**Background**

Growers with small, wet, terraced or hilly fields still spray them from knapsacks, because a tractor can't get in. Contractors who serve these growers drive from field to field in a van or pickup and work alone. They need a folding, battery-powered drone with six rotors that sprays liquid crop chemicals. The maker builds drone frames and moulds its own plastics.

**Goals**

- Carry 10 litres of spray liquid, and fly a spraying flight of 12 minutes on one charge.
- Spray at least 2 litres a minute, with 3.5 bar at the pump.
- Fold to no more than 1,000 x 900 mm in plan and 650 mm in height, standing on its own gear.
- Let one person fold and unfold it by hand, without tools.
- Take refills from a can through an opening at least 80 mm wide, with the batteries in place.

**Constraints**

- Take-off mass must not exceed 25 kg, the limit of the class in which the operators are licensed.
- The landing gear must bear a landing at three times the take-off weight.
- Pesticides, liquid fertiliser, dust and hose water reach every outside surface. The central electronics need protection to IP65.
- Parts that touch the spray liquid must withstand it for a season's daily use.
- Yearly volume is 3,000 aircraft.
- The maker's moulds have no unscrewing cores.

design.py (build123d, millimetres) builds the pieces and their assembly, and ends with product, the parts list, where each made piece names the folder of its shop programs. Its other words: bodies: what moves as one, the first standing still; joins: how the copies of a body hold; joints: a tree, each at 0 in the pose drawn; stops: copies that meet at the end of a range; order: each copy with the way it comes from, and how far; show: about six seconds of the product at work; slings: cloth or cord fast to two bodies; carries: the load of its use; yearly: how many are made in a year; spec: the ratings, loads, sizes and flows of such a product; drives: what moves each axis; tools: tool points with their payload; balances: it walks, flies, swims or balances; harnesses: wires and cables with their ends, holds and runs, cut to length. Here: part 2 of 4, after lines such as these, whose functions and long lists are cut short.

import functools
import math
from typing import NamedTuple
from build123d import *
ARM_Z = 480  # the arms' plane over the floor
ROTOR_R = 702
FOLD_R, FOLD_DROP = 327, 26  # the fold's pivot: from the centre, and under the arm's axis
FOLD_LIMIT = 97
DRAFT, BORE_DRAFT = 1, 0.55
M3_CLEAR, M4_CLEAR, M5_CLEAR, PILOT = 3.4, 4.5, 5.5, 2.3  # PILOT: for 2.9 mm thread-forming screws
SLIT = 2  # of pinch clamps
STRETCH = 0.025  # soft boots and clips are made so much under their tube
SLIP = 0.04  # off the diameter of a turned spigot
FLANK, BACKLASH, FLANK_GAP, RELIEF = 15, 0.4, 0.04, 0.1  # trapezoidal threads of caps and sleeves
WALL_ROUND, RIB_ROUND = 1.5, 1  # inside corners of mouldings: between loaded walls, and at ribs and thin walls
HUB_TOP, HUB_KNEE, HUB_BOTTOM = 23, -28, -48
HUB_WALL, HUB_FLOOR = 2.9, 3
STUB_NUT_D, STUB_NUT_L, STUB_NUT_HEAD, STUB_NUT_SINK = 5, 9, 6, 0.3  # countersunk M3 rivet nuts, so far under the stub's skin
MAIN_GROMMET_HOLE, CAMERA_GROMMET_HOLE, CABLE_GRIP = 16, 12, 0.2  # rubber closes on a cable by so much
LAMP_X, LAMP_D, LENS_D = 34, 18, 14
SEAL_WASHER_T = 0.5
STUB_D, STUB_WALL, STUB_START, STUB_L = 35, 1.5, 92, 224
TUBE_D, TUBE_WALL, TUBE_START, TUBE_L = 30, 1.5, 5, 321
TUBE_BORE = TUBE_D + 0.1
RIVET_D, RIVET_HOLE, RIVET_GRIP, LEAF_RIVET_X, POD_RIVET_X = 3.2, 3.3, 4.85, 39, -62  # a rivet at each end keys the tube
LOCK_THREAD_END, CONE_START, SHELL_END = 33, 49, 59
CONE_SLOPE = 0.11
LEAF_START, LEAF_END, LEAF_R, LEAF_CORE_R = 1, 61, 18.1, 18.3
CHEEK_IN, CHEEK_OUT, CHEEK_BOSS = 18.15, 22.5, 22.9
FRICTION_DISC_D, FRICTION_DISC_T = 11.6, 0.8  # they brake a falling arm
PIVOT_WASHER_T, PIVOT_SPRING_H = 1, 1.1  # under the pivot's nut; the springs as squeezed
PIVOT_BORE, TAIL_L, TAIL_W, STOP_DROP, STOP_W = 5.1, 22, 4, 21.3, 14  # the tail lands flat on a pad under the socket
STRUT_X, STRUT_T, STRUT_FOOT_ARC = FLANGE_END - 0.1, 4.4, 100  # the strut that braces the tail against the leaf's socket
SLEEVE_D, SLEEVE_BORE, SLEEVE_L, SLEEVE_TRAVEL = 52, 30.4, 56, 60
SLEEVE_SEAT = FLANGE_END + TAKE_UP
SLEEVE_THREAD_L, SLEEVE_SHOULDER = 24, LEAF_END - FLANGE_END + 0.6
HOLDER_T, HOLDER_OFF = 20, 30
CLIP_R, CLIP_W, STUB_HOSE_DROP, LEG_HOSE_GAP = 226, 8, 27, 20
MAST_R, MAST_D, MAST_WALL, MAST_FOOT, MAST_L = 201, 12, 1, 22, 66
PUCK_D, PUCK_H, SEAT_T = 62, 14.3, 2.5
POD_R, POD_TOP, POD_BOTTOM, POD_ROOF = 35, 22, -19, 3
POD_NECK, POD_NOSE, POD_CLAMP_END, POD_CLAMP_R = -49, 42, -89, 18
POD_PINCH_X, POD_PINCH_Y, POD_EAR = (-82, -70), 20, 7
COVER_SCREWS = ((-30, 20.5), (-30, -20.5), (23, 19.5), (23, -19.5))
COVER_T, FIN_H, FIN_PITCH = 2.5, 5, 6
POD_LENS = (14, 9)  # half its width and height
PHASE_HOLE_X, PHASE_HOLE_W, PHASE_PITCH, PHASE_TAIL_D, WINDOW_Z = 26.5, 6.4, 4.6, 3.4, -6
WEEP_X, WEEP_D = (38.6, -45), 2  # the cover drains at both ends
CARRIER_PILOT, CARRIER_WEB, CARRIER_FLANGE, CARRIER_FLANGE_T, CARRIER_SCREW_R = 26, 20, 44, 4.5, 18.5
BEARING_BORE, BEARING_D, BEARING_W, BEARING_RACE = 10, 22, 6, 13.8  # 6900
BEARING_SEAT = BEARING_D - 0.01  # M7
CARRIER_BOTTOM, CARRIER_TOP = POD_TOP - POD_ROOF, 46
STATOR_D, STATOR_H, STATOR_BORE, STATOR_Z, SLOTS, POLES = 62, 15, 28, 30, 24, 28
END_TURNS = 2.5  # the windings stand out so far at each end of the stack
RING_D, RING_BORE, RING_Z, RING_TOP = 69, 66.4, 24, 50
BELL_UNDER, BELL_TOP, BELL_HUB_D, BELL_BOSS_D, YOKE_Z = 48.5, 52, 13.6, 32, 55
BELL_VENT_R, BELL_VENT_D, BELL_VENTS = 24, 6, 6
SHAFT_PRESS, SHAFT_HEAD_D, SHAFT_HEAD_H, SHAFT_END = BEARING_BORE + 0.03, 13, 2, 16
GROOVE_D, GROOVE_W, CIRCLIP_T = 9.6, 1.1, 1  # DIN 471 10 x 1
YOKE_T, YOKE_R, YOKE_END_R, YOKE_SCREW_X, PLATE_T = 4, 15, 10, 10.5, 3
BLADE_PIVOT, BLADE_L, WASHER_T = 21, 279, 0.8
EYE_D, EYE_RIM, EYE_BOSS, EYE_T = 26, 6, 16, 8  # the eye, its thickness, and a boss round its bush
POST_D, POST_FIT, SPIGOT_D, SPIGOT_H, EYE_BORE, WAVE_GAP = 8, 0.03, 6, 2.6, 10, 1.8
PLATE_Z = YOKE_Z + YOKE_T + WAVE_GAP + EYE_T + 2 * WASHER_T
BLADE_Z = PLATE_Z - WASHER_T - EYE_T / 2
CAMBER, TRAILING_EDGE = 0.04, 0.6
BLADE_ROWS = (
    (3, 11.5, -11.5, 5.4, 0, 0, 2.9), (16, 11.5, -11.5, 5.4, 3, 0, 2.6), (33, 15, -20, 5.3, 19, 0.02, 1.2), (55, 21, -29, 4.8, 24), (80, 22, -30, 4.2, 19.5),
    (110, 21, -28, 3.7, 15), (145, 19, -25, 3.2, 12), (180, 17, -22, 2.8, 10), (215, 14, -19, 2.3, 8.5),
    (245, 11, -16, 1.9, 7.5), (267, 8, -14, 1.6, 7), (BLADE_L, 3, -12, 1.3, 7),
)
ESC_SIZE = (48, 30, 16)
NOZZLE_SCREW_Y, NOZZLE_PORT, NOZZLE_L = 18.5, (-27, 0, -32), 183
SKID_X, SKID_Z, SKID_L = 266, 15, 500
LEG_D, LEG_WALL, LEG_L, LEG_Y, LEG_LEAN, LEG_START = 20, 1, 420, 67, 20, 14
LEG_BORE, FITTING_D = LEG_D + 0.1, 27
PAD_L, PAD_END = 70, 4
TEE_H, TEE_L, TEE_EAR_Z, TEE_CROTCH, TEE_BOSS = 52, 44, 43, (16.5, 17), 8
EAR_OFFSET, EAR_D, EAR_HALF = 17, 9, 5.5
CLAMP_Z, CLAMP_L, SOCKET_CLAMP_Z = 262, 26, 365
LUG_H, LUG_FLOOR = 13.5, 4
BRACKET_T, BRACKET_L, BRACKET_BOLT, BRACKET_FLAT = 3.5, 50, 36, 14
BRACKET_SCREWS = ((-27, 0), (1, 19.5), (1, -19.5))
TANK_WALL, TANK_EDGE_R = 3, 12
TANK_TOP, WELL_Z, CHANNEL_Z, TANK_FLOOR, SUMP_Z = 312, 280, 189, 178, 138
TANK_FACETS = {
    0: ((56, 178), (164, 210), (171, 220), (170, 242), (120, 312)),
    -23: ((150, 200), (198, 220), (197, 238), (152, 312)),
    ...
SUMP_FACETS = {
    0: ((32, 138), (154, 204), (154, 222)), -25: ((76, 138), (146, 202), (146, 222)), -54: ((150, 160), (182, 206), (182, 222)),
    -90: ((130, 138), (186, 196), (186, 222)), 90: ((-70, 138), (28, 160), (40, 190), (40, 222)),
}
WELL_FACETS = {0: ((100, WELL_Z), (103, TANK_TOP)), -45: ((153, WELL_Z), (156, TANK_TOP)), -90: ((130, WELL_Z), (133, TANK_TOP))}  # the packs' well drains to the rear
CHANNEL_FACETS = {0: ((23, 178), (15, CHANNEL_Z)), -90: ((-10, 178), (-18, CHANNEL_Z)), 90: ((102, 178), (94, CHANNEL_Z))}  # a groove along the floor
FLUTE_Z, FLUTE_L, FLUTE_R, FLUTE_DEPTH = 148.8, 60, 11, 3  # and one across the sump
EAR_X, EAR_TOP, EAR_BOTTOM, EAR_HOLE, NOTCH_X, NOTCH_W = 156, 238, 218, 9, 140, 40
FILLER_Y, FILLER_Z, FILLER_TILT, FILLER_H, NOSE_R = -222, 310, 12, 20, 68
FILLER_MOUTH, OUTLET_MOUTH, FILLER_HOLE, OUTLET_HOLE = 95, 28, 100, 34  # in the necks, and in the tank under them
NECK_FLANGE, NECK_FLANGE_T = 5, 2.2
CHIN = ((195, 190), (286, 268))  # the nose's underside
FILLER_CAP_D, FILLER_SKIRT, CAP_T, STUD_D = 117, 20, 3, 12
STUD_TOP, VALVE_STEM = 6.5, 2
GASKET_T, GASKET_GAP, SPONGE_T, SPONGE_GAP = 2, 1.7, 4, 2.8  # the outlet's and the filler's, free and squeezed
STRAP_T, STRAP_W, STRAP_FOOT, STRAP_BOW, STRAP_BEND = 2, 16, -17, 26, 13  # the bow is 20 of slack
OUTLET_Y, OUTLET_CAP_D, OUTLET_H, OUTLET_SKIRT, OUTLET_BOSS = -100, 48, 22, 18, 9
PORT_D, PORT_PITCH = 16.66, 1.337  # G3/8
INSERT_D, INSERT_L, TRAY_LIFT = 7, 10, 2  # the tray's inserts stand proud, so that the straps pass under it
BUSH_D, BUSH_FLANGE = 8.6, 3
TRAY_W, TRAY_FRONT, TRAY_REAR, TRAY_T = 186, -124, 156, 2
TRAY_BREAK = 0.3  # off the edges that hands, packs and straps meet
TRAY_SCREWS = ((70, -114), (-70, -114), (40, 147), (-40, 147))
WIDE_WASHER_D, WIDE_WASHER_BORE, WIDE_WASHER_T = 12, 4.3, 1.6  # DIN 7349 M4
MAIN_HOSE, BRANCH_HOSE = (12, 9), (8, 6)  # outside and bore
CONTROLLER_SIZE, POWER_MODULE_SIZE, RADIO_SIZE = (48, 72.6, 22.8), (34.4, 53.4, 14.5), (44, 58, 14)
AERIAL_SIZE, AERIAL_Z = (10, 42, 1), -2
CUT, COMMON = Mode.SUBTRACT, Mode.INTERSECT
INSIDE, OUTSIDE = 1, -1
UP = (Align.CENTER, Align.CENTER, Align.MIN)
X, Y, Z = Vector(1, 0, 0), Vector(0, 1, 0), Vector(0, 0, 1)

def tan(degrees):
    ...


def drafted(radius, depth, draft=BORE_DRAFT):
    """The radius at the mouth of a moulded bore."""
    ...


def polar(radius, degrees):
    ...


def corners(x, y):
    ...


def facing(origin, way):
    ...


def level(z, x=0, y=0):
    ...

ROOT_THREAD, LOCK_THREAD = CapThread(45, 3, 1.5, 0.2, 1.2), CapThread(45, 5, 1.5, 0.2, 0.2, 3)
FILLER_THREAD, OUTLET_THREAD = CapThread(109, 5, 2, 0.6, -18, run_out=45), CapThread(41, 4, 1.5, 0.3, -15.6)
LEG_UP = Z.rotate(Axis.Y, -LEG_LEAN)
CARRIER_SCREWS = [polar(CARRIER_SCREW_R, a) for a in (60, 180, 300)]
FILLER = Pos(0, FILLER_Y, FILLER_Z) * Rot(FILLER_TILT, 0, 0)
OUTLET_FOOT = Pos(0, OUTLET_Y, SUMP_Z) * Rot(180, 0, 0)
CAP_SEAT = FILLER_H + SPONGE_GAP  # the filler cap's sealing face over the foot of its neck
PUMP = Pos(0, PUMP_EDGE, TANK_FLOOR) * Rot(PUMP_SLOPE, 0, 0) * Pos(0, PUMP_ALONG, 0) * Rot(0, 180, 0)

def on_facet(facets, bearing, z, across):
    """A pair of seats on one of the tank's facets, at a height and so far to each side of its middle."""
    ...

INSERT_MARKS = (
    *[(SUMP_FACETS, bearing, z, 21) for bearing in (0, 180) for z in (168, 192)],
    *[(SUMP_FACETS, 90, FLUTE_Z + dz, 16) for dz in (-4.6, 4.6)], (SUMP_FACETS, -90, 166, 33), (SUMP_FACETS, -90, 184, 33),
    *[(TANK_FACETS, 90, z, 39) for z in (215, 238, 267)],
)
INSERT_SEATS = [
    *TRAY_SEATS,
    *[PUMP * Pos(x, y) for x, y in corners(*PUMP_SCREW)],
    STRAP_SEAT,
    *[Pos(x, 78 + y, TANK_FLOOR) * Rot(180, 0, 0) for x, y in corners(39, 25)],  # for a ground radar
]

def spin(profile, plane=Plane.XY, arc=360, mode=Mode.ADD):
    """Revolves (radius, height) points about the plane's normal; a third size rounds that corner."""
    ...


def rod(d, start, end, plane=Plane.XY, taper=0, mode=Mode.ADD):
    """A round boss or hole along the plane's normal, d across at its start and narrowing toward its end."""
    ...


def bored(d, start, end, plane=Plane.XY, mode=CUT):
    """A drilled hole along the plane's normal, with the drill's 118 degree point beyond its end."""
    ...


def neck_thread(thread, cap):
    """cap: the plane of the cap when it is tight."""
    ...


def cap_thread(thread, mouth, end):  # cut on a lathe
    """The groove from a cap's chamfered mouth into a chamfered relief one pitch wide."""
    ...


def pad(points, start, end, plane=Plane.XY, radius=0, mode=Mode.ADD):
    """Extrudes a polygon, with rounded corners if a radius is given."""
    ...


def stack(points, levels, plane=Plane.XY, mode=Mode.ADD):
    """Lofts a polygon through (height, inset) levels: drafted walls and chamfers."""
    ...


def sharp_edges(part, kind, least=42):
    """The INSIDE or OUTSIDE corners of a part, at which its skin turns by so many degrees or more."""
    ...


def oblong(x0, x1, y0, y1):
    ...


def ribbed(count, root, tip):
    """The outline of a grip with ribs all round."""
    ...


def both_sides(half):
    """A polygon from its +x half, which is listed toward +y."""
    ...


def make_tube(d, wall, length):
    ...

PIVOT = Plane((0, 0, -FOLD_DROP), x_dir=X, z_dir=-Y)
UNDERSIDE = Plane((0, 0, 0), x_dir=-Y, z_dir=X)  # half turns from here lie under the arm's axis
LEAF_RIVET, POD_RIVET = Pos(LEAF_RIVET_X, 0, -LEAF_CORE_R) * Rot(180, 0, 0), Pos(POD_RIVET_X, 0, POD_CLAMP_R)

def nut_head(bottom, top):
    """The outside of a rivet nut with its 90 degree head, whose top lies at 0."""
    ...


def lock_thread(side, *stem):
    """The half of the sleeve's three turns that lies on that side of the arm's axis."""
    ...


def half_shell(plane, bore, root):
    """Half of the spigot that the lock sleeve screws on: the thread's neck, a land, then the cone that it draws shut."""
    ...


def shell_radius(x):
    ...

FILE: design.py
def make_hinge_leaf(drilled=True):
    """The moving half: a socket for the carbon tube, the lower half shell, the knuckle and its stop tail."""

    def tail(along, behind):
        """A point behind the tail's face, which lies flat on the root's pad when the arm hangs at its limit."""
        point = Vector(-along, 0, FOLD_DROP - STOP_DROP - behind).rotate(Axis.Y, -FOLD_LIMIT)
        return point.X, point.Z

    ridges = lock_thread(-Z, (LEAF_R - 0.2, 1.8))
    with BuildPart() as leaf:
        spin([(0, LEAF_START), (LEAF_R, LEAF_START), (LEAF_R, LEAF_END - 0.6), (LEAF_R - 0.6, LEAF_END), (0, LEAF_END)], Plane.YZ.rotated((-90, 0, 0)))
        half_shell(UNDERSIDE, LEAF_R - 1, LEAF_CORE_R)
        add(ridges)
        for x, width in ((LEAF_RIVET_X - 4.2, 8.4), (CONE_START - 4, 3.2), (CONE_START + 1, 3.2)):  # the shell is cored out to ribs
            spin([(LEAF_CORE_R, x + 0.3), (LOCK_THREAD.major, x), (LOCK_THREAD.major, x + width), (LEAF_CORE_R, x + width - 0.3)], Plane.YZ, mode=CUT)
        knuckle = CHEEK_IN - FRICTION_DISC_T
        spin([(0, -knuckle), (5.8, -knuckle), (6.1, 0), (5.8, knuckle), (0, knuckle)], PIVOT)  # the pivot bolt draws the cheeks on to the friction discs at its ends
        across = [(1 - LEAF_R, 0.3), (0, 0), (LEAF_R - 1, 0.3)]
        stack([(-2.2, 3), (3, 3), (6.4, 22), (1.2, 22)], across, PIVOT)
        pad([tail(TAIL_L - 1, 1), tail(TAIL_L - 1, 6), (11, -2), (13, 9), (2, 9), (-3, 0)], -TAIL_W / 2, TAIL_W / 2, PIVOT)
        rim = [tail(3, 0), tail(TAIL_L, 0), tail(TAIL_L, 7), (STRUT_X, 3), (STRUT_X, 22), (STRUT_X - STRUT_T, 22), (STRUT_X - STRUT_T, 4), tail(TAIL_L - 2.8, 5), tail(TAIL_L - 2.8, 3), tail(3, 3)]
        stack(rim, across, PIVOT)  # a flange round the tail's web, which runs on as the strut
        spin(oblong(LEAF_R - 1, LOCK_THREAD.neck - 0.3, STRUT_X - 1, SLEEVE_SEAT), UNDERSIDE.rotated((90 - STRUT_FOOT_ARC / 2, 0, 0)), STRUT_FOOT_ARC)  # the strut's foot reaches the thread's first turn
        spin([(0, -2), (16.5, -2), (13.5, 2), (13.5, TUBE_START), (TUBE_BORE / 2 - 0.65, TUBE_START), (TUBE_BORE / 2 - 0.1, LEAF_END - 0.7), (TUBE_BORE / 2 + 0.6, LEAF_END), (0, LEAF_END)], Plane.YZ, mode=CUT)
        if drilled:
            bored(TUBE_BORE, LEAF_END, TUBE_START, Plane.YZ)
            rod(PIVOT_BORE, -CHEEK_IN, CHEEK_IN, PIVOT, mode=CUT)
            rod(RIVET_HOLE, -RIVET_GRIP, 1, Plane(LEAF_RIVET), mode=CUT)
        else:
            spin([(0, -CHEEK_IN), (2.25, -CHEEK_IN), (2.05, 0), (2.25, CHEEK_IN), (0, CHEEK_IN)], PIVOT, mode=CUT)
    return leaf.part


def sleeve_bore():
    """From the sleeve's mouth along the thread's crests and down the cone to its shoulder, as (radius, depth)."""
    bore = LOCK_THREAD.minor
    return [(bore, 0), (bore, CONE_START - SLEEVE_SEAT - LOCK_THREAD.play / CONE_SLOPE), (shell_radius(SLEEVE_SEAT + SLEEVE_SHOULDER), SLEEVE_SHOULDER)]


def make_lock_sleeve(turned=True):
    """Screws over both half shells; its cone draws them together, and by its friction keeps it from turning back. Of their grade, it swells as they do."""
    bore = sleeve_bore() if turned else [(r - stock, z) for (r, z), stock in zip(sleeve_bore(), (0.1, 0.4, 0.3))]
    with BuildPart() as sleeve:
        spin([(0, 0), (SLEEVE_D / 2, 0), (SLEEVE_D / 2, 2), (25.1, 2.5), (24.7, 28), (23, 34), (22.3, 50), (18.6, 50.5), (18.2, SLEEVE_L), (0, SLEEVE_L)])
        stack(ribbed(30, 24.2, SLEEVE_D / 2 - 0.1), [(1, 0), (27.5, 0.3)])
        stack(ribbed(40, 22, 23.3), [(33, 0), (49, 0.2)])
        spin([(0, 0), *bore, (SLEEVE_BORE / 2, SLEEVE_SHOULDER), (SLEEVE_BORE / 2 + 0.15, SLEEVE_L), (0, SLEEVE_L)], mode=CUT)
        if turned:
            cap_thread(LOCK_THREAD, 0, SLEEVE_THREAD_L)
    return sleeve.part


def make_blade_holder():
    """Foam that clips on the tube at its origin; y points to the blades, each of which lies in a toothed slot."""
    teeth = [(-18 + 4.5 * k, 5 if k % 2 == 0 else 2.6) for k in range(9)]
    with BuildPart() as holder:
        with BuildSketch() as plan:
            Polygon(*both_sides([(27, -22), (45, BLADE_Z - 6), (45, BLADE_Z + 15)]), align=None)
            fillet(plan.vertices(), 8)
            Circle(TUBE_D / 2 - 0.3, mode=CUT)
            Polygon(*both_sides([(14, -25), (10, -8)]), align=None, mode=CUT)
            with Locations((BLADE_PIVOT, BLADE_Z), (-BLADE_PIVOT, BLADE_Z)):
                Polygon(*[(x, -y) for x, y in teeth], *reversed(teeth), align=None, mode=CUT)
        extrude(amount=HOLDER_T)
    return holder.part


def make_hose_clip(tube, gap):
    """An elastic ring that grips a tube, with an eye for the hose at gap along x."""
    with BuildPart() as clip:
        rod(tube + 4.2, 0, CLIP_W, taper=DRAFT)
        rod(BRANCH_HOSE[0] + 4.2, 0, CLIP_W, level(0, gap), DRAFT)
        stack(oblong(tube / 2, gap, -2, 2), [(0, 0), (CLIP_W, 0.15)])
        rod(tube * (1 - STRETCH), CLIP_W, 0, taper=-0.6, mode=CUT)
        rod(BRANCH_HOSE[0], CLIP_W, 0, level(0, gap), -0.6, CUT)
    return clip.part


def make_arm_hose_clip():
    return make_hose_clip(STUB_D, STUB_HOSE_DROP)


def make_leg_hose_clip():
    return make_hose_clip(LEG_D, LEG_HOSE_GAP)


# ---------------------------------------------------------------- drive

POD_PLAN = [(POD_NECK, -20), (-14, -30), (14, -24), (POD_NOSE, -16), (POD_NOSE, 16), (14, 24), (-14, 30), (POD_NECK, 20)]


def pod_walls(levels, mode=Mode.ADD):
    """The pod's plan, round under the motor with a neck and a nose, through (height, inset) levels."""
    stack(POD_PLAN, levels, mode=mode)
    spin([(0, levels[0][0]), *[(POD_R - by, z) for z, by in levels], (0, levels[-1][0])], mode=mode)


def pod_slit(past=1):
    """The tapered slit of the tube clamp, running so far past its mouth."""
    end, mouth = POD_NECK - 8, POD_CLAMP_END - past
    half = 0.75 + (end - mouth) * tan(DRAFT)
    with BuildPart() as slit:
        pad([(mouth, -half), (end, -0.75), (end, 0.75), (mouth, half)], -POD_PINCH_Y - 6, 0, Plane.XZ)
    return slit.part


def pod_room():
    """The speed controller's room, less a boss in the wall for each cover screw."""
    with BuildPart() as room:
        pod_walls([(POD_BOTTOM, 2.2), (CARRIER_BOTTOM, 3.2)])
        for x, y in COVER_SCREWS:
            rod(16.6, CARRIER_BOTTOM, POD_BOTTOM, level(0, x + math.copysign(2, x), y + math.copysign(3.6, y)), 1.5, CUT)
    return room.part


def phase_slot(levels, mode=Mode.ADD):
    """The slot round the motor's three tails, through (height, growth) levels."""
    sections = []
    for height, by in levels:
        with BuildSketch(level(height, PHASE_HOLE_X)) as section:
            SlotCenterToCenter(2 * PHASE_PITCH, PHASE_HOLE_W + 2 * by, rotation=90)
        sections.append(section.sketch)
    loft(sections, ruled=True, mode=mode)


def make_phase_grommet():
    with BuildPart() as grommet:
        phase_slot([(CARRIER_BOTTOM - 1.6, -0.3), (CARRIER_BOTTOM - 0.4, 0.5), (CARRIER_BOTTOM, 0.25), (POD_TOP, 0.1), (POD_TOP + 0.2, 1), (POD_TOP + 1.5, 0.8)])
        for k in (-1, 0, 1):
            rod(PHASE_TAIL_D - CABLE_GRIP, CARRIER_BOTTOM - 2, POD_TOP + 2, level(0, PHASE_HOLE_X, k * PHASE_PITCH), mode=CUT)
    return grommet.part


def make_pod(machined=True):
    slit, room = pod_slit(), pod_room()
    with BuildPart() as pod:
        pod_walls([(POD_BOTTOM, 0.4), (0, 0), (POD_TOP - 1, 0.45), (POD_TOP, 1.4)])
        spin([(0, POD_CLAMP_END), (POD_CLAMP_R - 1, POD_CLAMP_END), (POD_CLAMP_R, POD_CLAMP_END + 1), (POD_CLAMP_R, POD_NECK + 1), (0, POD_NECK + 1)], Plane.YZ)
        for x in POD_PINCH_X:
            spin([(0, -POD_EAR), (4.2, -POD_EAR), (4.5, 0), (4.2, POD_EAR), (0, POD_EAR)], level(0, x, POD_PINCH_Y))
        add(room, mode=CUT)
        rod(25, POD_NECK - 1, POD_NECK + 4, Plane.YZ, 3, CUT)  # the leads' way
        rod(TUBE_BORE - 0.6, POD_CLAMP_END, POD_NECK, Plane.YZ, 1.5, CUT)
        add(slit, mode=CUT)
        rod(CARRIER_PILOT - 0.6, CARRIER_BOTTOM, POD_TOP, taper=3, mode=CUT)
        phase_slot([(CARRIER_BOTTOM, 0), (POD_TOP, -0.15)], CUT)
        if machined:
            bored(TUBE_BORE, POD_CLAMP_END, POD_NECK, Plane.YZ)
            rod(CARRIER_PILOT, CARRIER_BOTTOM, POD_TOP, mode=CUT)
            rod(RIVET_HOLE, -RIVET_GRIP, 1, Plane(POD_RIVET), mode=CUT)
            rod(10, POD_NOSE - 4, POD_NOSE + 1, facing((0, 0, WINDOW_Z), X), mode=CUT)
            for x, y in CARRIER_SCREWS:
                rod(M3_CLEAR, CARRIER_BOTTOM, POD_TOP, level(0, x, y), mode=CUT)
            for x, y in COVER_SCREWS:
                rod(3, POD_BOTTOM, POD_BOTTOM + 7, level(0, x, y), mode=CUT)  # M3
                rod(2.5, POD_BOTTOM, POD_BOTTOM + 9, level(0, x, y), mode=CUT)
            for x in POD_PINCH_X:
                rod(M3_CLEAR, 0, POD_EAR, level(0, x, POD_PINCH_Y), mode=CUT)
                rod(3, -POD_EAR, 0, level(0, x, POD_PINCH_Y), mode=CUT)  # M3
    return pod.part


def make_pod_cover(machined=True):
    """The speed controller's heat sink; its inner face lies on z = 0."""
    with BuildPart() as cover:
        pod_walls([(-COVER_T, 0.5), (0, 0.4)])
        for k in range(-7, 7):
            x, half = k * FIN_PITCH, 26 if abs(k) < 3 else 14
            stack(oblong(x - 1.2, x + 1.2, -half, half), [(-COVER_T, 0), (-COVER_T - FIN_H, 0.4)])
        for side in (1, -1):
            rod(8, -COVER_T, -COVER_T - FIN_H, level(0, 0, side * NOZZLE_SCREW_Y), 4)
        if machined:
            for side in (1, -1):
                rod(3, -COVER_T - FIN_H, 0, level(0, 0, side * NOZZLE_SCREW_Y), mode=CUT)  # M3
            for x, y in COVER_SCREWS:
                rod(M3_CLEAR, -COVER_T, 0, level(0, x, y), mode=CUT)
            for x in WEEP_X:
                rod(WEEP_D, -COVER_T, 0, level(0, x), mode=CUT)
    return cover.part


def make_pod_lens():
    """A cap over the speed controller's lamp; z points out of the pod's nose."""
    with BuildPart() as room:
        stack(corners(*POD_LENS), [(0, 1.8), (6.2, 3.1)])
        fillet(room.edges().filter_by_position(Axis.Z, 1, 7), 2 * WALL_ROUND)
    with BuildPart() as lens:
        stack(corners(*POD_LENS), [(0, 0), (1.4, 0.03), (5, 1), (8, 3.5)])
        add(room.part, mode=CUT)
    return lens.part


def make_stator_carrier():
    seat, web, flange = BEARING_SEAT / 2, CARRIER_WEB / 2, POD_TOP + CARRIER_FLANGE_T
    pilot, post = (CARRIER_PILOT - SLIP) / 2, (STATOR_BORE - SLIP) / 2
    with BuildPart() as carrier:
        spin([
            (seat + 0.3, CARRIER_BOTTOM), (pilot - 0.4, CARRIER_BOTTOM), (pilot, CARRIER_BOTTOM + 0.4), (pilot, POD_TOP), (CARRIER_FLANGE / 2, POD_TOP),
            (CARRIER_FLANGE / 2, flange), (post + 1.5, flange), (post + 1.5, STATOR_Z), (post, STATOR_Z), (post, CARRIER_TOP - 0.5), (post - 0.5, CARRIER_TOP),
            (seat + 0.3, CARRIER_TOP), (seat, CARRIER_TOP - 0.3), (seat, CARRIER_TOP - BEARING_W), (web, CARRIER_TOP - BEARING_W),
            (web, CARRIER_BOTTOM + BEARING_W), (seat, CARRIER_BOTTOM + BEARING_W), (seat, CARRIER_BOTTOM + 0.3),
        ])
        for x, y in CARRIER_SCREWS:
            rod(3, POD_TOP, flange, level(0, x, y), mode=CUT)  # M3
    return carrier.part


def make_bell():
    spigot, hub = (RING_BORE - SLIP) / 2, BELL_HUB_D / 2
    with BuildPart() as bell:
        spin([
            (BEARING_BORE / 2, CARRIER_TOP), (hub, CARRIER_TOP), (hub, BELL_UNDER), (spigot - 0.4, BELL_UNDER), (spigot, BELL_UNDER + 0.4), (spigot, RING_TOP),
            (RING_D / 2, RING_TOP), (RING_D / 2, BELL_TOP - 0.7), (RING_D / 2 - 0.7, BELL_TOP), (BELL_BOSS_D / 2, BELL_TOP), (BELL_BOSS_D / 2, YOKE_Z),
            (BEARING_BORE / 2 + 0.5, YOKE_Z), (BEARING_BORE / 2, YOKE_Z - 0.5),
        ])
        with Locations((0, 0, YOKE_Z)):
            with PolarLocations(BELL_VENT_R, BELL_VENTS):
                Hole(BELL_VENT_D / 2)
            with PolarLocations(YOKE_SCREW_X, 2):
                Hole(1.5)  # M3
    return bell.part


def make_shaft():
    press, journal, groove = SHAFT_PRESS / 2, BEARING_BORE / 2, CARRIER_BOTTOM - GROOVE_W
    with BuildPart() as shaft:
        spin([
            (0, SHAFT_END), (journal - 0.5, SHAFT_END), (journal, SHAFT_END + 0.5), (journal, groove), (GROOVE_D / 2, groove), (GROOVE_D / 2, CARRIER_BOTTOM),
            (journal, CARRIER_BOTTOM), (journal, CARRIER_TOP), (press, CARRIER_TOP + 0.5), (press, YOKE_Z), (SHAFT_HEAD_D / 2, YOKE_Z),
            (SHAFT_HEAD_D / 2, YOKE_Z + SHAFT_HEAD_H), (0, YOKE_Z + SHAFT_HEAD_H),
        ])
    return shaft.part


def yoke_plan():
    """A lozenge round the shaft and the two blade bolts."""
    angle = math.degrees(math.asin((YOKE_R - YOKE_END_R) / BLADE_PIVOT))
    waist, end = Vector(polar(YOKE_R, angle)), Vector(polar(YOKE_END_R, angle)) + BLADE_PIVOT * Y
    with BuildSketch() as plan:
        with BuildLine():
            for s in (1, -1):
                ThreePointArc((s * waist.X, -waist.Y), (s * YOKE_R, 0), (s * waist.X, waist.Y))
                ThreePointArc((end.X, s * end.Y), (0, s * (BLADE_PIVOT + YOKE_END_R)), (-end.X, s * end.Y))
            for sx, sy in corners(1, 1):
                Line((sx * waist.X, sy * waist.Y), (sx * end.X, sy * end.Y))
        make_face()
    return plan.sketch


YOKE_H, YOKE_PILOT = PLATE_Z + SPIGOT_H - YOKE_Z, SHAFT_HEAD_D + 0.1


def make_yoke():
    plan = yoke_plan()
    with BuildPart() as yoke:
        extrude(plan, YOKE_T, dir=Z)
        for side in (1, -1):
            post = level(0, 0, side * BLADE_PIVOT)
            rod(POST_D - POST_FIT, YOKE_T, YOKE_H - SPIGOT_H, post)
            rod(SPIGOT_D - 0.1, YOKE_T, YOKE_H, post)
            rod(4, 0, YOKE_H, post, mode=CUT)  # M4
            rod(M3_CLEAR, 0, YOKE_T, level(0, side * YOKE_SCREW_X), mode=CUT)
        rod(YOKE_PILOT, 0, YOKE_T, mode=CUT)  # centres on the shaft's head
    return yoke.part


def make_top_plate():
    """Ties the two posts together; its waist lets a key down to the yoke screws."""
    end, waist = BLADE_PIVOT + YOKE_END_R, YOKE_SCREW_X - 3.2
    with BuildPart() as plate:
        with BuildSketch() as plan:
            Polygon(*both_sides([(YOKE_END_R, -end), (YOKE_END_R, -12), (waist, -6), (waist, 6), (YOKE_END_R, 12), (YOKE_END_R, end)]), align=None)
            fillet([v for v in plan.vertices() if abs(v.Y) < BLADE_PIVOT], 6)
            fillet([v for v in plan.vertices() if abs(v.Y) > BLADE_PIVOT], YOKE_END_R - 1)
            with GridLocations(1, 2 * BLADE_PIVOT, 1, 2):
                Circle(SPIGOT_D / 2, mode=CUT)
            Circle(3, mode=CUT)
        extrude(amount=PLATE_T)
    return plate.part


def aerofoil(hand, x, lead, trail, thick, angle, camber=CAMBER, edge=TRAILING_EDGE):
    """A section with NACA four-digit thickness on an arched mean line, from the trailing edge over its back and round its nose."""
    points, chord = [], lead - trail
    for k in range(-10, 11):
        s = 1 - math.cos(math.radians(9 * k))
        half = 5 * (thick - 0.3 * edge) * (0.2969 * math.sqrt(s) - 0.126 * s - 0.3516 * s**2 + 0.2843 * s**3 - 0.1036 * s**4) + s * edge / 2
        y = lead - s * chord
        points.append(Vector(x, hand * y, y * tan(angle) + camber * chord * (4 * s * (1 - s) - 0.7) - math.copysign(half, k)))
    return Face(Wire([Edge.make_spline(points, parameters=list(range(len(points)))), Edge.make_line(points[-1], points[0])]))


def make_blade(hand, reamed):
    """Along x from its pivot; hand 1 lifts when it turns anticlockwise seen from above, -1 clockwise. Blades are paired by moment, and each propeller is balanced."""
    sections = [aerofoil(hand, *row) for row in BLADE_ROWS]
    eye = [(0, EYE_T / 2), (EYE_BOSS / 2 - 0.3, EYE_T / 2), (EYE_BOSS / 2, EYE_RIM / 2), (EYE_D / 2 - 0.05, EYE_RIM / 2)]
    with BuildPart() as blade:
        loft(sections)
        spin([*[(r, -z) for r, z in eye], (EYE_D / 2, 0), *reversed(eye)], Plane.XY.rotated((0, 0, 180)))
        if reamed:
            rod(EYE_BORE, -EYE_T, EYE_T, mode=CUT)
        else:
            spin([(0, -EYE_T), (EYE_BORE / 2 - 0.3, -EYE_T), (EYE_BORE / 2 - 0.5, 0), (EYE_BORE / 2 - 0.3, EYE_T), (0, EYE_T)], mode=CUT)
    return blade.part


def make_blade_ccw(reamed=True):
    return make_blade(1, reamed)


def make_blade_cw(reamed=True):
    return make_blade(-1, reamed)


# ---------------------------------------------------------------- landing gear

# The legs in turn: right rear, right front, left front, left rear; each frame stands on the skid's axis, x outboard
LEG_FEET = [Rot(0, 0, turn) * Pos(SKID_X, y, SKID_Z) for turn in (0, 180) for y in (LEG_Y, -LEG_Y)]


def up_leg(foot, z):
    """An upright frame on a leg's axis, at a height over the floor."""
    return foot * Pos(LEG_UP * ((z - SKID_Z) / LEG_UP.Z))


LEG_HEADS = [up_leg(foot, ARM_Z + HUB_BOTTOM) for foot in LEG_FEET]
LEAN = Rot(0, -LEG_LEAN, 0)
LEG_SHORT = (ARM_Z + HUB_BOTTOM - SKID_Z) / LEG_UP.Z - LEG_START - LEG_L  # from the hub down to a leg's end
LEG_HOLE = LEG_L + LEG_SHORT - BRACKET_BOLT
CROSS_BOLT = facing(-BRACKET_BOLT * LEG_UP, Y)
LUG = Vector(EAR_X - up_leg(LEG_FEET[0], CLAMP_Z).position.X, 0, EAR_TOP - CLAMP_Z)  # where the tank hangs on a clamp


def make_leg():
    with BuildPart() as leg:
        rod(LEG_D, 0, LEG_L)
        rod(LEG_D - 2 * LEG_WALL, 0, LEG_L, mode=CUT)
        rod(4.2, -LEG_D, LEG_D, facing(LEG_HOLE * Z, Y), mode=CUT)
    return leg.part


def make_skid():
    return make_tube(LEG_D, LEG_WALL, SKID_L)


def make_mast():
    return make_tube(MAST_D, MAST_WALL, MAST_L)


def make_leg_bracket(machined=True):
    leg = Plane(LEAN)
    flat = BRACKET_FLAT + (BRACKET_BOLT + 8) * tan(0.6)
    with BuildPart() as bracket:
        rod(FITTING_D + 1, 14, -BRACKET_L, leg, 0.85)
        flats = both_sides([(4.8, -flat), (8, 4.5 - flat), (8, flat - 4.5), (4.8, flat)])  # for the cross bolt; their sides slope into the socket
        stack(flats, [(8, 0), (-BRACKET_BOLT - 6, (BRACKET_BOLT + 14) * tan(0.6))], leg)
        for side in (1, -1):  # gussets
            sections = []
            for depth, reach, half in ((12, 31, 1.8), (-29, 15.5, 1.3)):
                with BuildSketch(leg.offset(depth), mode=Mode.PRIVATE) as section:
                    Polygon(*oblong(-reach, -9, side * 7 - half, side * 7 + half), align=None)
                sections.append(section.sketch)
            loft(sections, ruled=True)
        split(bisect_by=level(-1), keep=Keep.BOTTOM)
        fillet(sharp_edges(bracket.part, INSIDE).filter_by_position(Axis.Y, -LEG_D / 2, LEG_D / 2).sort_by(SortBy.LENGTH)[-4:], WALL_ROUND + 0.3)  # along the gussets
        with BuildSketch() as plan:
            Polygon((-35, -10), (-4, -26), (9, -26), (16, -9), (16, 9), (9, 26), (-4, 26), (-35, 10), align=None)
            fillet(plan.vertices(), 5)
        extrude(amount=BRACKET_T / LEG_UP.Z, dir=-LEG_UP)
        fillet(bracket.edges(Select.NEW), WALL_ROUND)
        rod(LEG_D - 2, -LEG_SHORT - 1, 8, leg, DRAFT, CUT)
        rod(LEG_BORE - 0.1, -BRACKET_L, -LEG_SHORT, leg, 0.7, CUT)
        if machined:
            bored(LEG_BORE, -BRACKET_L, -LEG_SHORT, leg)
            rod(4.2, -LEG_D, LEG_D, CROSS_BOLT, mode=CUT)
            for x, y in BRACKET_SCREWS:
                rod(M4_CLEAR, -BRACKET_T, 0, level(0, x, y), mode=CUT)
    return bracket.part


def pinch_ear(plane, d=EAR_D):
    spin([(0, -EAR_HALF), (d / 2 - 0.2, -EAR_HALF), (d / 2, 0), (d / 2 - 0.2, EAR_HALF), (0, EAR_HALF)], plane)


def collar(start, end, plane):
    spin([(0, start), (FITTING_D / 2 - 1, start), (FITTING_D / 2, start + 1), (FITTING_D / 2, end - 1), (FITTING_D / 2 - 1, end), (0, end)], plane)


def make_skid_tee(drilled=True):
    """The skid runs along y and the leg along z; one slit closes on both."""
    skid = Plane((0, 0, 0), x_dir=Z, z_dir=Y)
    with BuildPart() as tee:
        collar(-TEE_L / 2, TEE_L / 2, skid)
        spin([(0, 0), (FITTING_D / 2 - 0.4, 0), (FITTING_D / 2 - 0.4, TEE_H - 1), (FITTING_D / 2 - 1.4, TEE_H), (0, TEE_H)], Plane.XY.rotated((0, 0, 90)))
        for side in (1, -1):
            ear, crotch = facing((0, side * EAR_OFFSET, TEE_EAR_Z), X), facing((0, side * TEE_CROTCH[0], TEE_CROTCH[1]), X)
            for plane, d in ((ear, EAR_D + 2), (crotch, EAR_D + 3)):
                pinch_ear(plane, d)
            pad(oblong(side * 10, side * 16, 11, 17), -EAR_HALF + 0.5, EAR_HALF - 0.5, Plane.YZ)
            rod(7, -EAR_HALF, -TEE_BOSS, crotch, 5)
            rod(M3_CLEAR, -EAR_HALF, EAR_HALF, ear, mode=CUT)
            rod(M3_CLEAR, 0, EAR_HALF, crotch, mode=CUT)
            rod(PILOT, -TEE_BOSS, 0, crotch, mode=CUT)
        rod(LEG_BORE, -TEE_L, TEE_L, skid, mode=CUT)
        rod(LEG_D, TEE_H, LEG_START, taper=0.7, mode=CUT)
        if drilled:
            bored(LEG_BORE, TEE_H, LEG_START)
        rod(LEG_D - 3, LEG_START, 0, taper=DRAFT, mode=CUT)
        pad(oblong(-SLIT / 2, SLIT / 2, -TEE_L, TEE_L), 0, TEE_H, mode=CUT)
    return tee.part


CLAMP_EAR = LEAN * Pos(EAR_OFFSET, 0, 0) * Rot(90, 0, 0)


def make_leg_clamp(drilled=True):
    """A pinch collar on the leg, with a lug inboard whose captive nut takes an upright M5 bolt from below."""
    leg, lug = Plane(LEAN), Plane(LUG, x_dir=X, z_dir=-Y)
    with BuildPart() as clamp:
        collar(-CLAMP_L / 2, CLAMP_L / 2, leg)
        pinch_ear(Plane(CLAMP_EAR), EAR_D + 3)
        stack(both_sides([(7, 0), (7, LUG_H - 2), (5, LUG_H)]), [(-7, 0.08), (0, 0), (7, 0.08)], lug)
        stack([(LUG.X + 5, LUG.Z + 2), (-10, LUG.Z + 2), (-7, -15), (-14, 6), (LUG.X + 5, 2)], [(-2.2, 0.1), (0, 0), (2.2, 0.1)], Plane.XZ)
        rod(LEG_BORE, -CLAMP_L, CLAMP_L, leg, mode=CUT)
        pad(oblong(0, 30, -SLIT / 2, SLIT / 2), -CLAMP_L, CLAMP_L, leg, mode=CUT)
        rod(M3_CLEAR, -EAR_HALF, EAR_HALF, Plane(CLAMP_EAR), mode=CUT)
        stack(oblong(-4.1, 4.1, LUG_FLOOR, LUG_H - 3), [(-7, -0.08), (0, 0), (7, -0.08)], lug, CUT)  # for an M5 lock nut
        if drilled:
            rod(M5_CLEAR, 0, LUG_H, level(LUG.Z, LUG.X), mode=CUT)
    return clamp.part


def make_skid_pad():
    """A rubber boot; the skid's end lies at z = 0 and the skid runs toward +z."""
    bore = LEG_D / 2 * (1 - STRETCH)
    grooves = [(r, z + dz) for z in (PAD_L - 22, PAD_L - 15) for r, dz in ((SKID_Z, 0), (SKID_Z - 0.8, 1), (SKID_Z, 2))]
    with BuildPart() as boot:
        spin([(0, -PAD_END), (SKID_Z - 3, -PAD_END), (SKID_Z, -1), *grooves, (SKID_Z, PAD_L - PAD_END - 3), (SKID_Z - 2.5, PAD_L - PAD_END), (bore, PAD_L - PAD_END), (bore, 0), (0, 0)])
    return boot.part


# ---------------------------------------------------------------- tank


def facet_planes(facets):
    """A plane for each stretch of each profile, facing outward."""
    planes = []
    for bearing, profile in facets.items():
        for angle in {bearing % 360, (180 - bearing) % 360}:
            out = Vector(polar(1, angle))
            planes += [facing(out * d0 + Z * z0, out * (z1 - z0) + Z * (d0 - d1)) for (d0, z0), (d1, z1) in zip(profile, profile[1:])]
    return planes


def soft_block(blank, planes, radius, by):
    """What the planes leave of a blank, with every edge rounded; by: how far under the skin."""
    with BuildPart() as block:
        add(blank)
        for plane in planes:
            split(bisect_by=plane.offset(-radius), keep=Keep.BOTTOM)
        offset(amount=radius - by, kind=Kind.ARC)
    return block.part

@functools.cache
def tank_body(by):
    """The tank as one solid, by under its skin. The wall runs unbroken round each insert and through each ear's bolt hole."""
    blank = Pos(0, 0, EAR_TOP) * Box(600, 600, 300)
    main = soft_block(blank, [*facet_planes(TANK_FACETS), Plane(PUMP), level(TANK_TOP), facing(TANK_FLOOR * Z, -Z)], TANK_EDGE_R, by)
    sump = soft_block(blank, [*facet_planes(SUMP_FACETS), level(EAR_TOP), facing(SUMP_Z * Z, -Z)], TANK_EDGE_R, by)
    well = soft_block(blank, [*facet_planes(WELL_FACETS), facing(WELL_Z * Z, -Z)], 6, -by)
    channel = soft_block(blank, [*facet_planes(CHANNEL_FACETS), level(CHANNEL_Z)], 8, -by)
    barrel = FILLER * Rot(0, 0, 90) * Cylinder(NOSE_R - 8, 400)
    nose = soft_block(barrel, [*facet_planes({-90: CHIN}), Plane(FILLER), facing(200 * Z, -Z)], 8, by)
    with BuildPart() as notch:
        Box(80, NOTCH_W + 2 * by, 100 + 2 * by, align=(Align.MIN, Align.CENTER, Align.CENTER))
        fillet(notch.edges(), 5 + by)
    with BuildPart() as flute:
        Cylinder(FLUTE_R + by, FLUTE_L + 2 * by, rotation=(90, 0, -90))
        fillet(flute.edges().filter_by(GeomType.CIRCLE), FLUTE_R - 1 + by)
    with BuildPart() as pocket:
        rod(INSERT_D + 2 * by, 1, -INSERT_L - by)
        if by:
            fillet(pocket.edges().sort_by(Axis.Z)[0], by)
    with BuildPart() as tunnel:
        rod(EAR_HOLE + 2 * by, EAR_BOTTOM - 1, EAR_TOP + 1)
    with BuildPart() as mark:
        rod(INSERT_D + 2 + 0.7 * by, 1 - by, -0.5 - by, taper=45)
    with BuildPart() as tank:
        add(main)
        add(well, mode=CUT)
        fillet(tank.edges(Select.NEW), 8 - by)
        add(nose)
        fillet(tank.edges(Select.NEW), TANK_EDGE_R + by)
        add(channel, mode=CUT)
        fillet(tank.edges(Select.NEW), 6 - by)
        with PolarLocations(NOTCH_X - by, 2):  # room for the leg clamps above the ears, and for the bolts' heads below
            with Locations(*[(0, y, z) for y in (LEG_Y, -LEG_Y) for z in (EAR_TOP + 50, EAR_BOTTOM - 50)]):
                add(notch.part, mode=CUT)
        fillet(tank.edges(Select.NEW), 5 - by)
        add(sump)
        add(on_facet(SUMP_FACETS, 90, FLUTE_Z, 0)[0] * Pos(0, 0, FLUTE_R - FLUTE_DEPTH) * flute.part, mode=CUT)
        add([*(Pos(x, y) * tunnel.part for x, y in corners(EAR_X, LEG_Y)), *(seat * pocket.part for seat in INSERT_SEATS)], mode=CUT)
        if by:
            fillet(tank.edges(Select.NEW), WALL_ROUND)  # the melt gathers round the feet of tunnels and pockets
        add([seat * mark.part for pair in INSERT_MARKS for seat in on_facet(*pair)], mode=CUT)
    return tank.part


def make_tank():  # rotomoulded, as a parison hung from either neck thins too far in this shape
    skin, room = tank_body(0), tank_body(TANK_WALL)
    with BuildPart() as tank:
        add(skin)
        add(room, mode=CUT)
        for foot, hole in ((FILLER, FILLER_HOLE), (OUTLET_FOOT, OUTLET_HOLE)):
            rod(hole, -TANK_WALL - 1, 1, Plane(foot), mode=CUT)
    return tank.part


def make_neck(thread, hole, mouth, height, gap):  # moulded apart and spin-welded to the tank, whose mould can't free a thread
    """Its flange lies on z = 0 and its spigot in the tank's hole; gap: what a tight cap leaves for its gasket."""
    rim, spigot = thread.neck + NECK_FLANGE, hole / 2 - 0.1
    with BuildPart() as neck:
        spin([
            (drafted(mouth / 2, height + TANK_WALL, DRAFT), -TANK_WALL), (spigot - 0.1, -TANK_WALL), (spigot, 0), (rim, 0), (rim, NECK_FLANGE_T - 0.6),
            (thread.neck, NECK_FLANGE_T), (thread.neck, height), (mouth / 2, height),
        ])
        neck_thread(thread, level(height + gap))
    return neck.part


def make_filler_neck():
    return make_neck(FILLER_THREAD, FILLER_HOLE, FILLER_MOUTH, FILLER_H, SPONGE_GAP)


def make_outlet_neck():
    return make_neck(OUTLET_THREAD, OUTLET_HOLE, OUTLET_MOUTH, OUTLET_H, GASKET_GAP)


def make_tank_bush():
    """Stands in an ear's dry bolt hole: the bolt tightens on it, and the ear rests on its flange."""
    length, shank = EAR_TOP - EAR_BOTTOM, BUSH_D / 2
    with BuildPart() as bush:
        spin([(drafted(2.6, length + BUSH_FLANGE), -BUSH_FLANGE), (8.5, -BUSH_FLANGE), (9.5, -1.2), (9.5, 0), (shank, 0), (shank - 0.2, length), (2.6, length)])
    return bush.part


def scalloped(d, count, depth):
    """The outline of a cap with finger hollows."""
    return [polar(d / 2 - sink * depth, 360 / count * (k + part)) for k in range(count) for sink, part in ((0, -0.14), (0, 0.14), (1, 0.38), (1, 0.62))]


def make_filler_cap(turned=True):
    """Its sealing face lies on z = 0."""
    with BuildPart() as cap:
        stack(scalloped(FILLER_CAP_D, 12, 1.3), [(-FILLER_SKIRT, 0), (CAP_T - 1.5, 0.4), (CAP_T, 1.9)])
        rod(2 * FILLER_THREAD.minor, 0, -FILLER_SKIRT, taper=-BORE_DRAFT, mode=CUT)
        if turned:
            cap_thread(FILLER_THREAD, -FILLER_SKIRT, 0)
        for k in range(3):  # sunk panels between three spokes
            spin([(17, CAP_T - 1), (46, CAP_T - 1), (47, CAP_T), (16, CAP_T)], Plane.XY.rotated((0, 0, 120 * k - 75)), 90, CUT)
        spin([(0, CAP_T), (STUD_D / 2, CAP_T), (STUD_D / 2, STUD_TOP - 1.2), (STUD_D / 2 + 0.22, STUD_TOP - 0.8), (STUD_D / 2 - 0.3, STUD_TOP), (0, STUD_TOP)])  # the strap's eye is stretched over it
        rod(8, 0, CAP_T + 1, taper=3, mode=CUT)
        for x, d in ((0, VALVE_STEM), (2.8, 1.5), (-2.8, 1.5)):  # the breather valve's stem, and its air holes
            rod(d, CAP_T, STUD_TOP, level(0, x), mode=CUT)
    return cap.part


# The middle of the strap's thickness, as (y, z) in the filler's frame: from the cap's stud over the bow to its foot
STRAP_Z, STRAP_Y = CAP_SEAT + CAP_T + 0.2 + STRAP_T / 2, -NOSE_R - STRAP_T / 2
STRAP_LINE = [(0, STRAP_Z), (-18, STRAP_Z), (STRAP_Y, STRAP_Z + STRAP_BOW), (STRAP_Y, STRAP_FOOT - 7)]


def make_cap_strap(drilled=True):
    """A rubber tether from the cap's stud down to the tank's nose, in the filler's frame."""
    under, over = STRAP_Z - STRAP_T / 2, STRAP_Z + STRAP_T / 2
    with BuildPart() as strap:
        with BuildSketch(Plane.YZ):
            with BuildLine():
                FilletPolyline(*STRAP_LINE, radius=STRAP_BEND)
                offset(amount=STRAP_T / 2)
            make_face()
        extrude(amount=STRAP_W / 2, both=True)
        rod(27, under, over)
        rod(STUD_D * (1 - 2 * STRETCH), under, over, mode=CUT)
        if drilled:
            rod(4.2, 0, STRAP_T, facing((0, -NOSE_R, STRAP_FOOT), -Y), mode=CUT)
    return strap.part


def make_outlet_cap(machined=True):
    """Its sealing face lies on z = 0, and the port points to +z."""
    with BuildPart() as cap:
        stack(scalloped(OUTLET_CAP_D, 10, 1.2), [(-OUTLET_SKIRT, 0), (CAP_T - 1, 0.35), (CAP_T, 1.3)])
        rod(24, CAP_T, OUTLET_BOSS, taper=2)
        rod(2 * OUTLET_THREAD.minor, 0, -OUTLET_SKIRT, taper=-BORE_DRAFT, mode=CUT)
        rod(PORT_D - 1.7, OUTLET_BOSS, 0, taper=DRAFT, mode=CUT)
        if machined:
            cap_thread(OUTLET_THREAD, -OUTLET_SKIRT, 0)
            rod(PORT_D, 0, OUTLET_BOSS, mode=CUT)  # G3/8
    return cap.part


def make_filler_gasket():
    """Closed-cell EPDM sponge, which 70 N seats; it is caught in the thread's relief."""
    return make_tube(2 * (FILLER_THREAD.major + RELIEF) + 0.1, 7, SPONGE_T)


def make_outlet_gasket():
    return make_tube(2 * OUTLET_THREAD.minor - 0.1, 3.2, GASKET_T)


def make_tray(broken=True):
    half = TRAY_W / 2
    with BuildPart() as tray:
        with BuildSketch() as plan:
            Polygon(*both_sides([(half - 12, TRAY_FRONT), (half, TRAY_FRONT + 12), (half, TRAY_REAR - 26), (52, TRAY_REAR)]), align=None)
            fillet(plan.vertices(), 8)
            for side in (1, -1):
                for y in (-80, -16, 48, 112):  # four fields of slanting vents
                    with Locations(*[(side * 37, y + dy) for dy in (-15, 0, 15)]):
                        SlotOverall(50, 5, rotation=side * 30, mode=CUT)
                for y in (-85, -5, 55):  # strap slots for packs of other sizes
                    with Locations((side * 71, y), (side * 82, y)):
                        SlotOverall(30, 4, rotation=90, mode=CUT)
            with Locations(*TRAY_SCREWS):
                Circle(M4_CLEAR / 2 + 0.5, mode=CUT)
        extrude(amount=TRAY_T)
        if broken:
            under, *_, top = tray.faces().sort_by(Axis.Z)
            chamfer([*top.edges(), *under.outer_wire().edges()], TRAY_BREAK)
    return tray.part


# ---------------------------------------------------------------- standard parts

SCREW_SIZES = {3: (5.5, 2.5, 0.5), 4: (7, 3, 0.7), 5: (8.5, 4, 0.8)}  # head, key, pitch
NUT_SIZES = {3: (5.5, 2.4, 4), 4: (7, 3.2, 5), 5: (8, 4.7, 6.2)}  # across flats, hexagon's height, height


def hexagon(flats):
    return [polar(flats / math.sqrt(3), 60 * k) for k in range(6)]


def shank(d, length):
    return [(0, -length), (0.38 * d, -length), (d / 2, 0.12 * d - length), (d / 2, 0)]


@functools.cache
def make_cap_screw(d, length):
    head, key, _ = SCREW_SIZES[d]
    with BuildPart() as screw:
        spin([*shank(d, length), (head / 2, 0), (head / 2, 0.9 * d), (0.45 * head, d), (0, d)])
        pad(hexagon(key), 0.45 * d, d, mode=CUT)
    return screw.part


@functools.cache
def make_button_screw(d, length):
    with BuildPart() as screw:
        spin([*shank(d, length), (0.95 * d, 0), (0.95 * d, 0.08 * d), (0.86 * d, 0.22 * d), (0.4 * d, 0.55 * d), (0, 0.55 * d)])
        pad(hexagon(0.62 * d), 0.15 * d, d, mode=CUT)
    return screw.part


@functools.cache
def make_tapping_screw(length):
    with BuildPart() as screw:
        spin([(0, -length), (0.3, -length), (1.45, 2.3 - length), (1.45, 0), (2.75, 0), (2.75, 1.4), (1.8, 2.4), (0, 2.4)])
        for arm in ((1.4, 0.35), (0.35, 1.4)):
            pad(corners(*arm), 1.1, 2.4, mode=CUT)
    return screw.part


@functools.cache
def make_lock_nut(d):
    flats, body, height = NUT_SIZES[d]
    with BuildPart() as nut:
        pad(hexagon(flats), 0, body)
        rod(0.94 * flats, body, height, taper=15)
        rod(d, 0, height, mode=CUT)
    return nut.part


def make_washer():
    return make_tube(9, 2.35, WASHER_T)


def make_wide_washer():
    return make_tube(WIDE_WASHER_D, (WIDE_WASHER_D - WIDE_WASHER_BORE) / 2, WIDE_WASHER_T)


def make_blade_washer():
    return make_tube(16, 3.9, WASHER_T)


def make_wave_spring():
    return make_tube(11.6, 1.4, WAVE_GAP)


def make_friction_disc():
    return make_tube(FRICTION_DISC_D, (FRICTION_DISC_D - 5.2) / 2, FRICTION_DISC_T)


def make_pivot_washer():
    return make_tube(10, 2.35, PIVOT_WASHER_T)


def make_pivot_spring():
    return make_tube(10, 2.4, PIVOT_SPRING_H)


def make_blade_bush():
    return make_tube(EYE_BORE, (EYE_BORE - POST_D) / 2, EYE_T)


def make_seal_washer():
    return make_tube(7, 1.9, SEAL_WASHER_T)


def make_blind_rivet():
    """As set, with its mandrel's head in it."""
    r = RIVET_D / 2
    with BuildPart() as rivet:
        spin([(0, -RIVET_GRIP - 3.6), (r, -RIVET_GRIP - 3.2), (2.3, -RIVET_GRIP - 1.3), (2.1, -RIVET_GRIP - 0.3), (r, -RIVET_GRIP), (r, 0), (3.3, 0), (3.3, 0.4), (2.1, 1), (1, 1.2), (1, 0.4), (0, 0.4)])
    return rivet.part


def make_stub_nut():  # the bulge that setting forms is left out
    with BuildPart() as nut:
        spin([(1.5, -STUB_NUT_L), *nut_head(-STUB_NUT_L, 0), (1.5, 0)])
    return nut.part


def make_hose_clamp():
    r = MAIN_HOSE[0] / 2 - 0.2  # as crimped
    with BuildPart() as clamp:
        with BuildSketch():
            Circle(r + 0.6)
            Polygon(*oblong(0, r + 3.2, -3, 3), align=None)
            Circle(r, mode=CUT)
            Polygon(*oblong(r + 0.7, r + 2.6, -2.4, 2.4), align=None, mode=CUT)
        extrude(amount=6)
    return clamp.part


def make_breather_valve():
    """An umbrella under the filler cap, which lets air in and no liquid out."""
    stem = VALVE_STEM / 2
    with BuildPart() as valve:
        spin([(0, -1.4), (5.5, -0.4), (5.5, 0), (stem, 0), (stem, STUD_TOP), (stem + 0.45, STUD_TOP), (0.6, STUD_TOP + 1.2), (0, STUD_TOP + 1.2)])
    return valve.part


def make_heat_insert(d, length):
    with BuildPart() as insert:
        spin(oblong(d / 2, d / 2 + 0.5, -length, 0))
    return insert.part


def make_tank_insert():  # its knurl and grooves are left out
    with BuildPart() as insert:
        rod(INSERT_D, -INSERT_L, 0)
        rod(4, 1 - INSERT_L, 0, mode=CUT)
    return insert.part


def make_bearing_inner():
    return make_tube(BEARING_RACE, (BEARING_RACE - BEARING_BORE) / 2, BEARING_W)


def make_bearing_outer():
    return make_tube(BEARING_D, (BEARING_D - BEARING_RACE) / 2 - 0.05, BEARING_W)


def make_circlip():
    with BuildPart() as clip:
        with BuildSketch():
            with Locations((0, 0.35)):
                Circle(6.25)
            with Locations((0, -5.5)):
                Rectangle(8.4, 5)
            Circle(8.1, mode=COMMON)
            Circle(GROOVE_D / 2, mode=CUT)
            with Locations((0, -6)):
                Rectangle(2.4, 6, mode=CUT)
            with Locations((2.7, -6), (-2.7, -6)):
                Circle(0.75, mode=CUT)
        extrude(amount=CIRCLIP_T)
    return clip.part


def make_grommet(hole, cable):
    """Its membrane is pierced by the cable, and closes on it."""
    r, bore = hole / 2, (cable - CABLE_GRIP) / 2
    with BuildPart() as grommet:
        spin([(r - 2, 2), (r + 1.7, 2), (r + 2.5, 1.2), (r + 2.5, 0), (r, 0), (r, -HUB_FLOOR), (r + 1.1, -HUB_FLOOR), (r, -5.5), (r - 2, -5.5), (r - 2.5, -2.7), (bore, -2.5), (bore, -0.5), (r - 2.5, -0.3)])
    return grommet.part


# ---------------------------------------------------------------- bought drive and electric units


def make_carbon_tube():
    with BuildPart() as tube:
        spin(oblong(TUBE_D / 2 - TUBE_WALL, TUBE_D / 2, 0, TUBE_L), Plane.YZ)
        for seat in (LEAF_RIVET, Pos(ROTOR_R - FOLD_R, 0, 0) * POD_RIVET):  # drilled through leaf and pod, on a jig that holds the motor's seat square to the pivot
            rod(RIVET_HOLE, -RIVET_GRIP - 1, 0, Plane(Pos(-TUBE_START, 0, 0) * seat), mode=CUT)
    return tube.part


YOKE_RING, TOOTH_TIP, TOOTH_W = (18, 21.5), 29.8, 3  # of the stator: its ring, where the tooth's shoe starts, the tooth's width


def make_stator_core():
    with BuildPart() as core:
        with BuildSketch():
            Circle(STATOR_D / 2)
            Circle(TOOTH_TIP, mode=CUT)
            with PolarLocations(STATOR_D / 2, SLOTS, 180 / SLOTS):
                Rectangle(4, 1.8, mode=CUT)
            Circle(YOKE_RING[1])
            with PolarLocations(25.5, SLOTS):
                Rectangle(9.5, TOOTH_W)
            Circle(STATOR_BORE / 2, mode=CUT)
            with PolarLocations(YOKE_RING[0] - 0.5, 12):
                Circle(2, mode=CUT)
        extrude(amount=STATOR_H)
    return core.part


PHASE_LEAD = (PHASE_HOLE_X, 0, -15)


def make_windings():
    with BuildPart() as coil:
        pad(oblong(-2.8, 2.8, -END_TURNS, STATOR_H + END_TURNS), 22.5, TOOTH_TIP - 0.4, Plane.YZ, 2)
        pad(oblong(-TOOTH_W / 2, TOOTH_W / 2, 0, STATOR_H), 20, STATOR_D, Plane.YZ, mode=CUT)
    with BuildPart() as windings:
        spin(oblong(24.5, 29, -END_TURNS - 0.3, -1))  # the phase links
        for k in (-1, 0, 1):  # their sleeved tails reach down into the pod
            rod(PHASE_TAIL_D, -2, PHASE_LEAD[2], level(0, PHASE_HOLE_X, k * PHASE_PITCH))
        with PolarLocations(0, SLOTS):
            add(coil.part)
    return windings.part


def make_magnet_ring():
    with BuildPart() as ring:
        spin(oblong(RING_BORE / 2, RING_D / 2, RING_Z, RING_TOP))
        with Locations((0, 0, STATOR_Z)):
            with PolarLocations(STATOR_D / 2 + 1.4, POLES):
                Box(2, 5.6, STATOR_H, align=UP)  # magnets
    return ring.part


ESC_LEAD, ESC_PHASES = (-ESC_SIZE[0] / 2, 0, 13), (-14, 0, ESC_SIZE[2] + 1.5)


def make_speed_controller():
    length, width, height = ESC_SIZE
    with BuildPart() as esc:
        pad(corners(length / 2, width / 2), 0, height - 8, radius=3)
        pad(oblong(-length / 2, ESC_PHASES[0], -width / 2 + 3, width / 2 - 3), 0, height + 4)
        for side in (1, -1):
            rod(9, -14, 10, facing((0, side * 9, height - 5), X))  # capacitors under the potting
        pad(oblong(20, length / 2, -4, 4), 0, height)  # the lamp
    return esc.part


# The flight controller's sockets: eight upright pulse ports and the tail lamp's at the rear, three ports at the front
PULSE_PORTS = [(17.5 - 5 * k, CONTROLLER_SIZE[1] / 2, 9) for k in range(8)]
TAIL_PORT = (0, CONTROLLER_SIZE[1] / 2, 18)
FRONT_PORTS = [(x, -CONTROLLER_SIZE[1] / 2, 11) for x in (-14, 0, 14)]


def case(size):
    stack(corners(size[0] / 2, size[1] / 2), [(0, 0), (size[2] - 1.2, 0), (size[2], 1.2)])


def socket_mouth(at, width, height, depth):
    with Locations(at):
        Box(width, 2 * depth, height, mode=CUT)


def make_flight_controller():
    with BuildPart() as controller:
        case(CONTROLLER_SIZE)
        for port in PULSE_PORTS:
            socket_mouth(port, 2.9, 8, 6)
        for port in (TAIL_PORT, *FRONT_PORTS):
            socket_mouth(port, 9.2, 4.5, 3)
    return controller.part


MODULE_LEADS = [(x, -POWER_MODULE_SIZE[1] / 2, 7) for x in (-7, 9)]
XT30_MOUTH = (10.6, 5.6, 6)


def make_power_module():
    with BuildPart() as module:
        case(POWER_MODULE_SIZE)
        socket_mouth(MODULE_LEADS[0], *XT30_MOUTH)
    return module.part


RADIO_PORTS = [(x, -RADIO_SIZE[1] / 2, 8) for x in (-10, 10)]
RADIO_INLET = (0, RADIO_SIZE[1] / 2, 7)
AERIAL_PORTS = [(17.5, side * 24, RADIO_SIZE[2]) for side in (1, -1)]


def make_radio():
    top = RADIO_SIZE[2]
    with BuildPart() as radio:
        case(RADIO_SIZE)
        with Locations((0, 0, top)):
            with GridLocations(3.5, 1, 9, 1):
                Box(1.2, 40, 3, align=UP)
        pad(corners(12.5, 12.5), top + 2, top + 8, radius=2)  # its fan
        spin(oblong(6, 11.5, top + 4, top + 8), mode=CUT)
        for port in RADIO_PORTS:
            socket_mouth(port, 9.2, 4.5, 3)
        socket_mouth(RADIO_INLET, *XT30_MOUTH)
        for port in AERIAL_PORTS:
            socket_mouth(port, 3.4, 2, 1.7)
    return radio.part


def make_aerial():
    with BuildPart() as aerial:
        Box(*AERIAL_SIZE, align=UP)
    return aerial.part


PUCK_LEAD = (0, PUCK_D / 2 - 5, -4)


def make_puck():
    r = PUCK_D / 2
    with BuildPart() as puck:
        rod(PUCK_D, 0, PUCK_H)
        fillet(puck.edges().filter_by(GeomType.CIRCLE).sort_by(Axis.Z)[-1], 7)
        fillet(puck.edges().filter_by(GeomType.CIRCLE).sort_by(Axis.Z)[0], 4)
        spin(oblong(r - 9.5, r - 8, PUCK_H - 0.8, PUCK_H), mode=CUT)
        spin(oblong(4, 5, PUCK_H - 0.8, PUCK_H), level(0, 0, -14), mode=CUT)  # round its arming button
        rod(6, 2, PUCK_LEAD[2], level(0, *PUCK_LEAD[:2]))
    return puck.part


CAMERA_LEAD, TAIL_LEAD = (0, 0, -12), (0, 0, -7)


def make_camera():
    """Its board lies against the housing's front wall, at z = 0."""
    with BuildPart() as camera:
        pad(corners(12, 12), CAMERA_LEAD[2], 0, radius=2)
        pad(oblong(-LAMP_X - 8, LAMP_X + 8, 3, 9), -8, -6)  # the lamps' board
        spin([(0, 0), (LENS_D / 2, 0), (LENS_D / 2, 4), (5.5, 4), (3, 1.5), (0, 2.2)])
    return camera.part
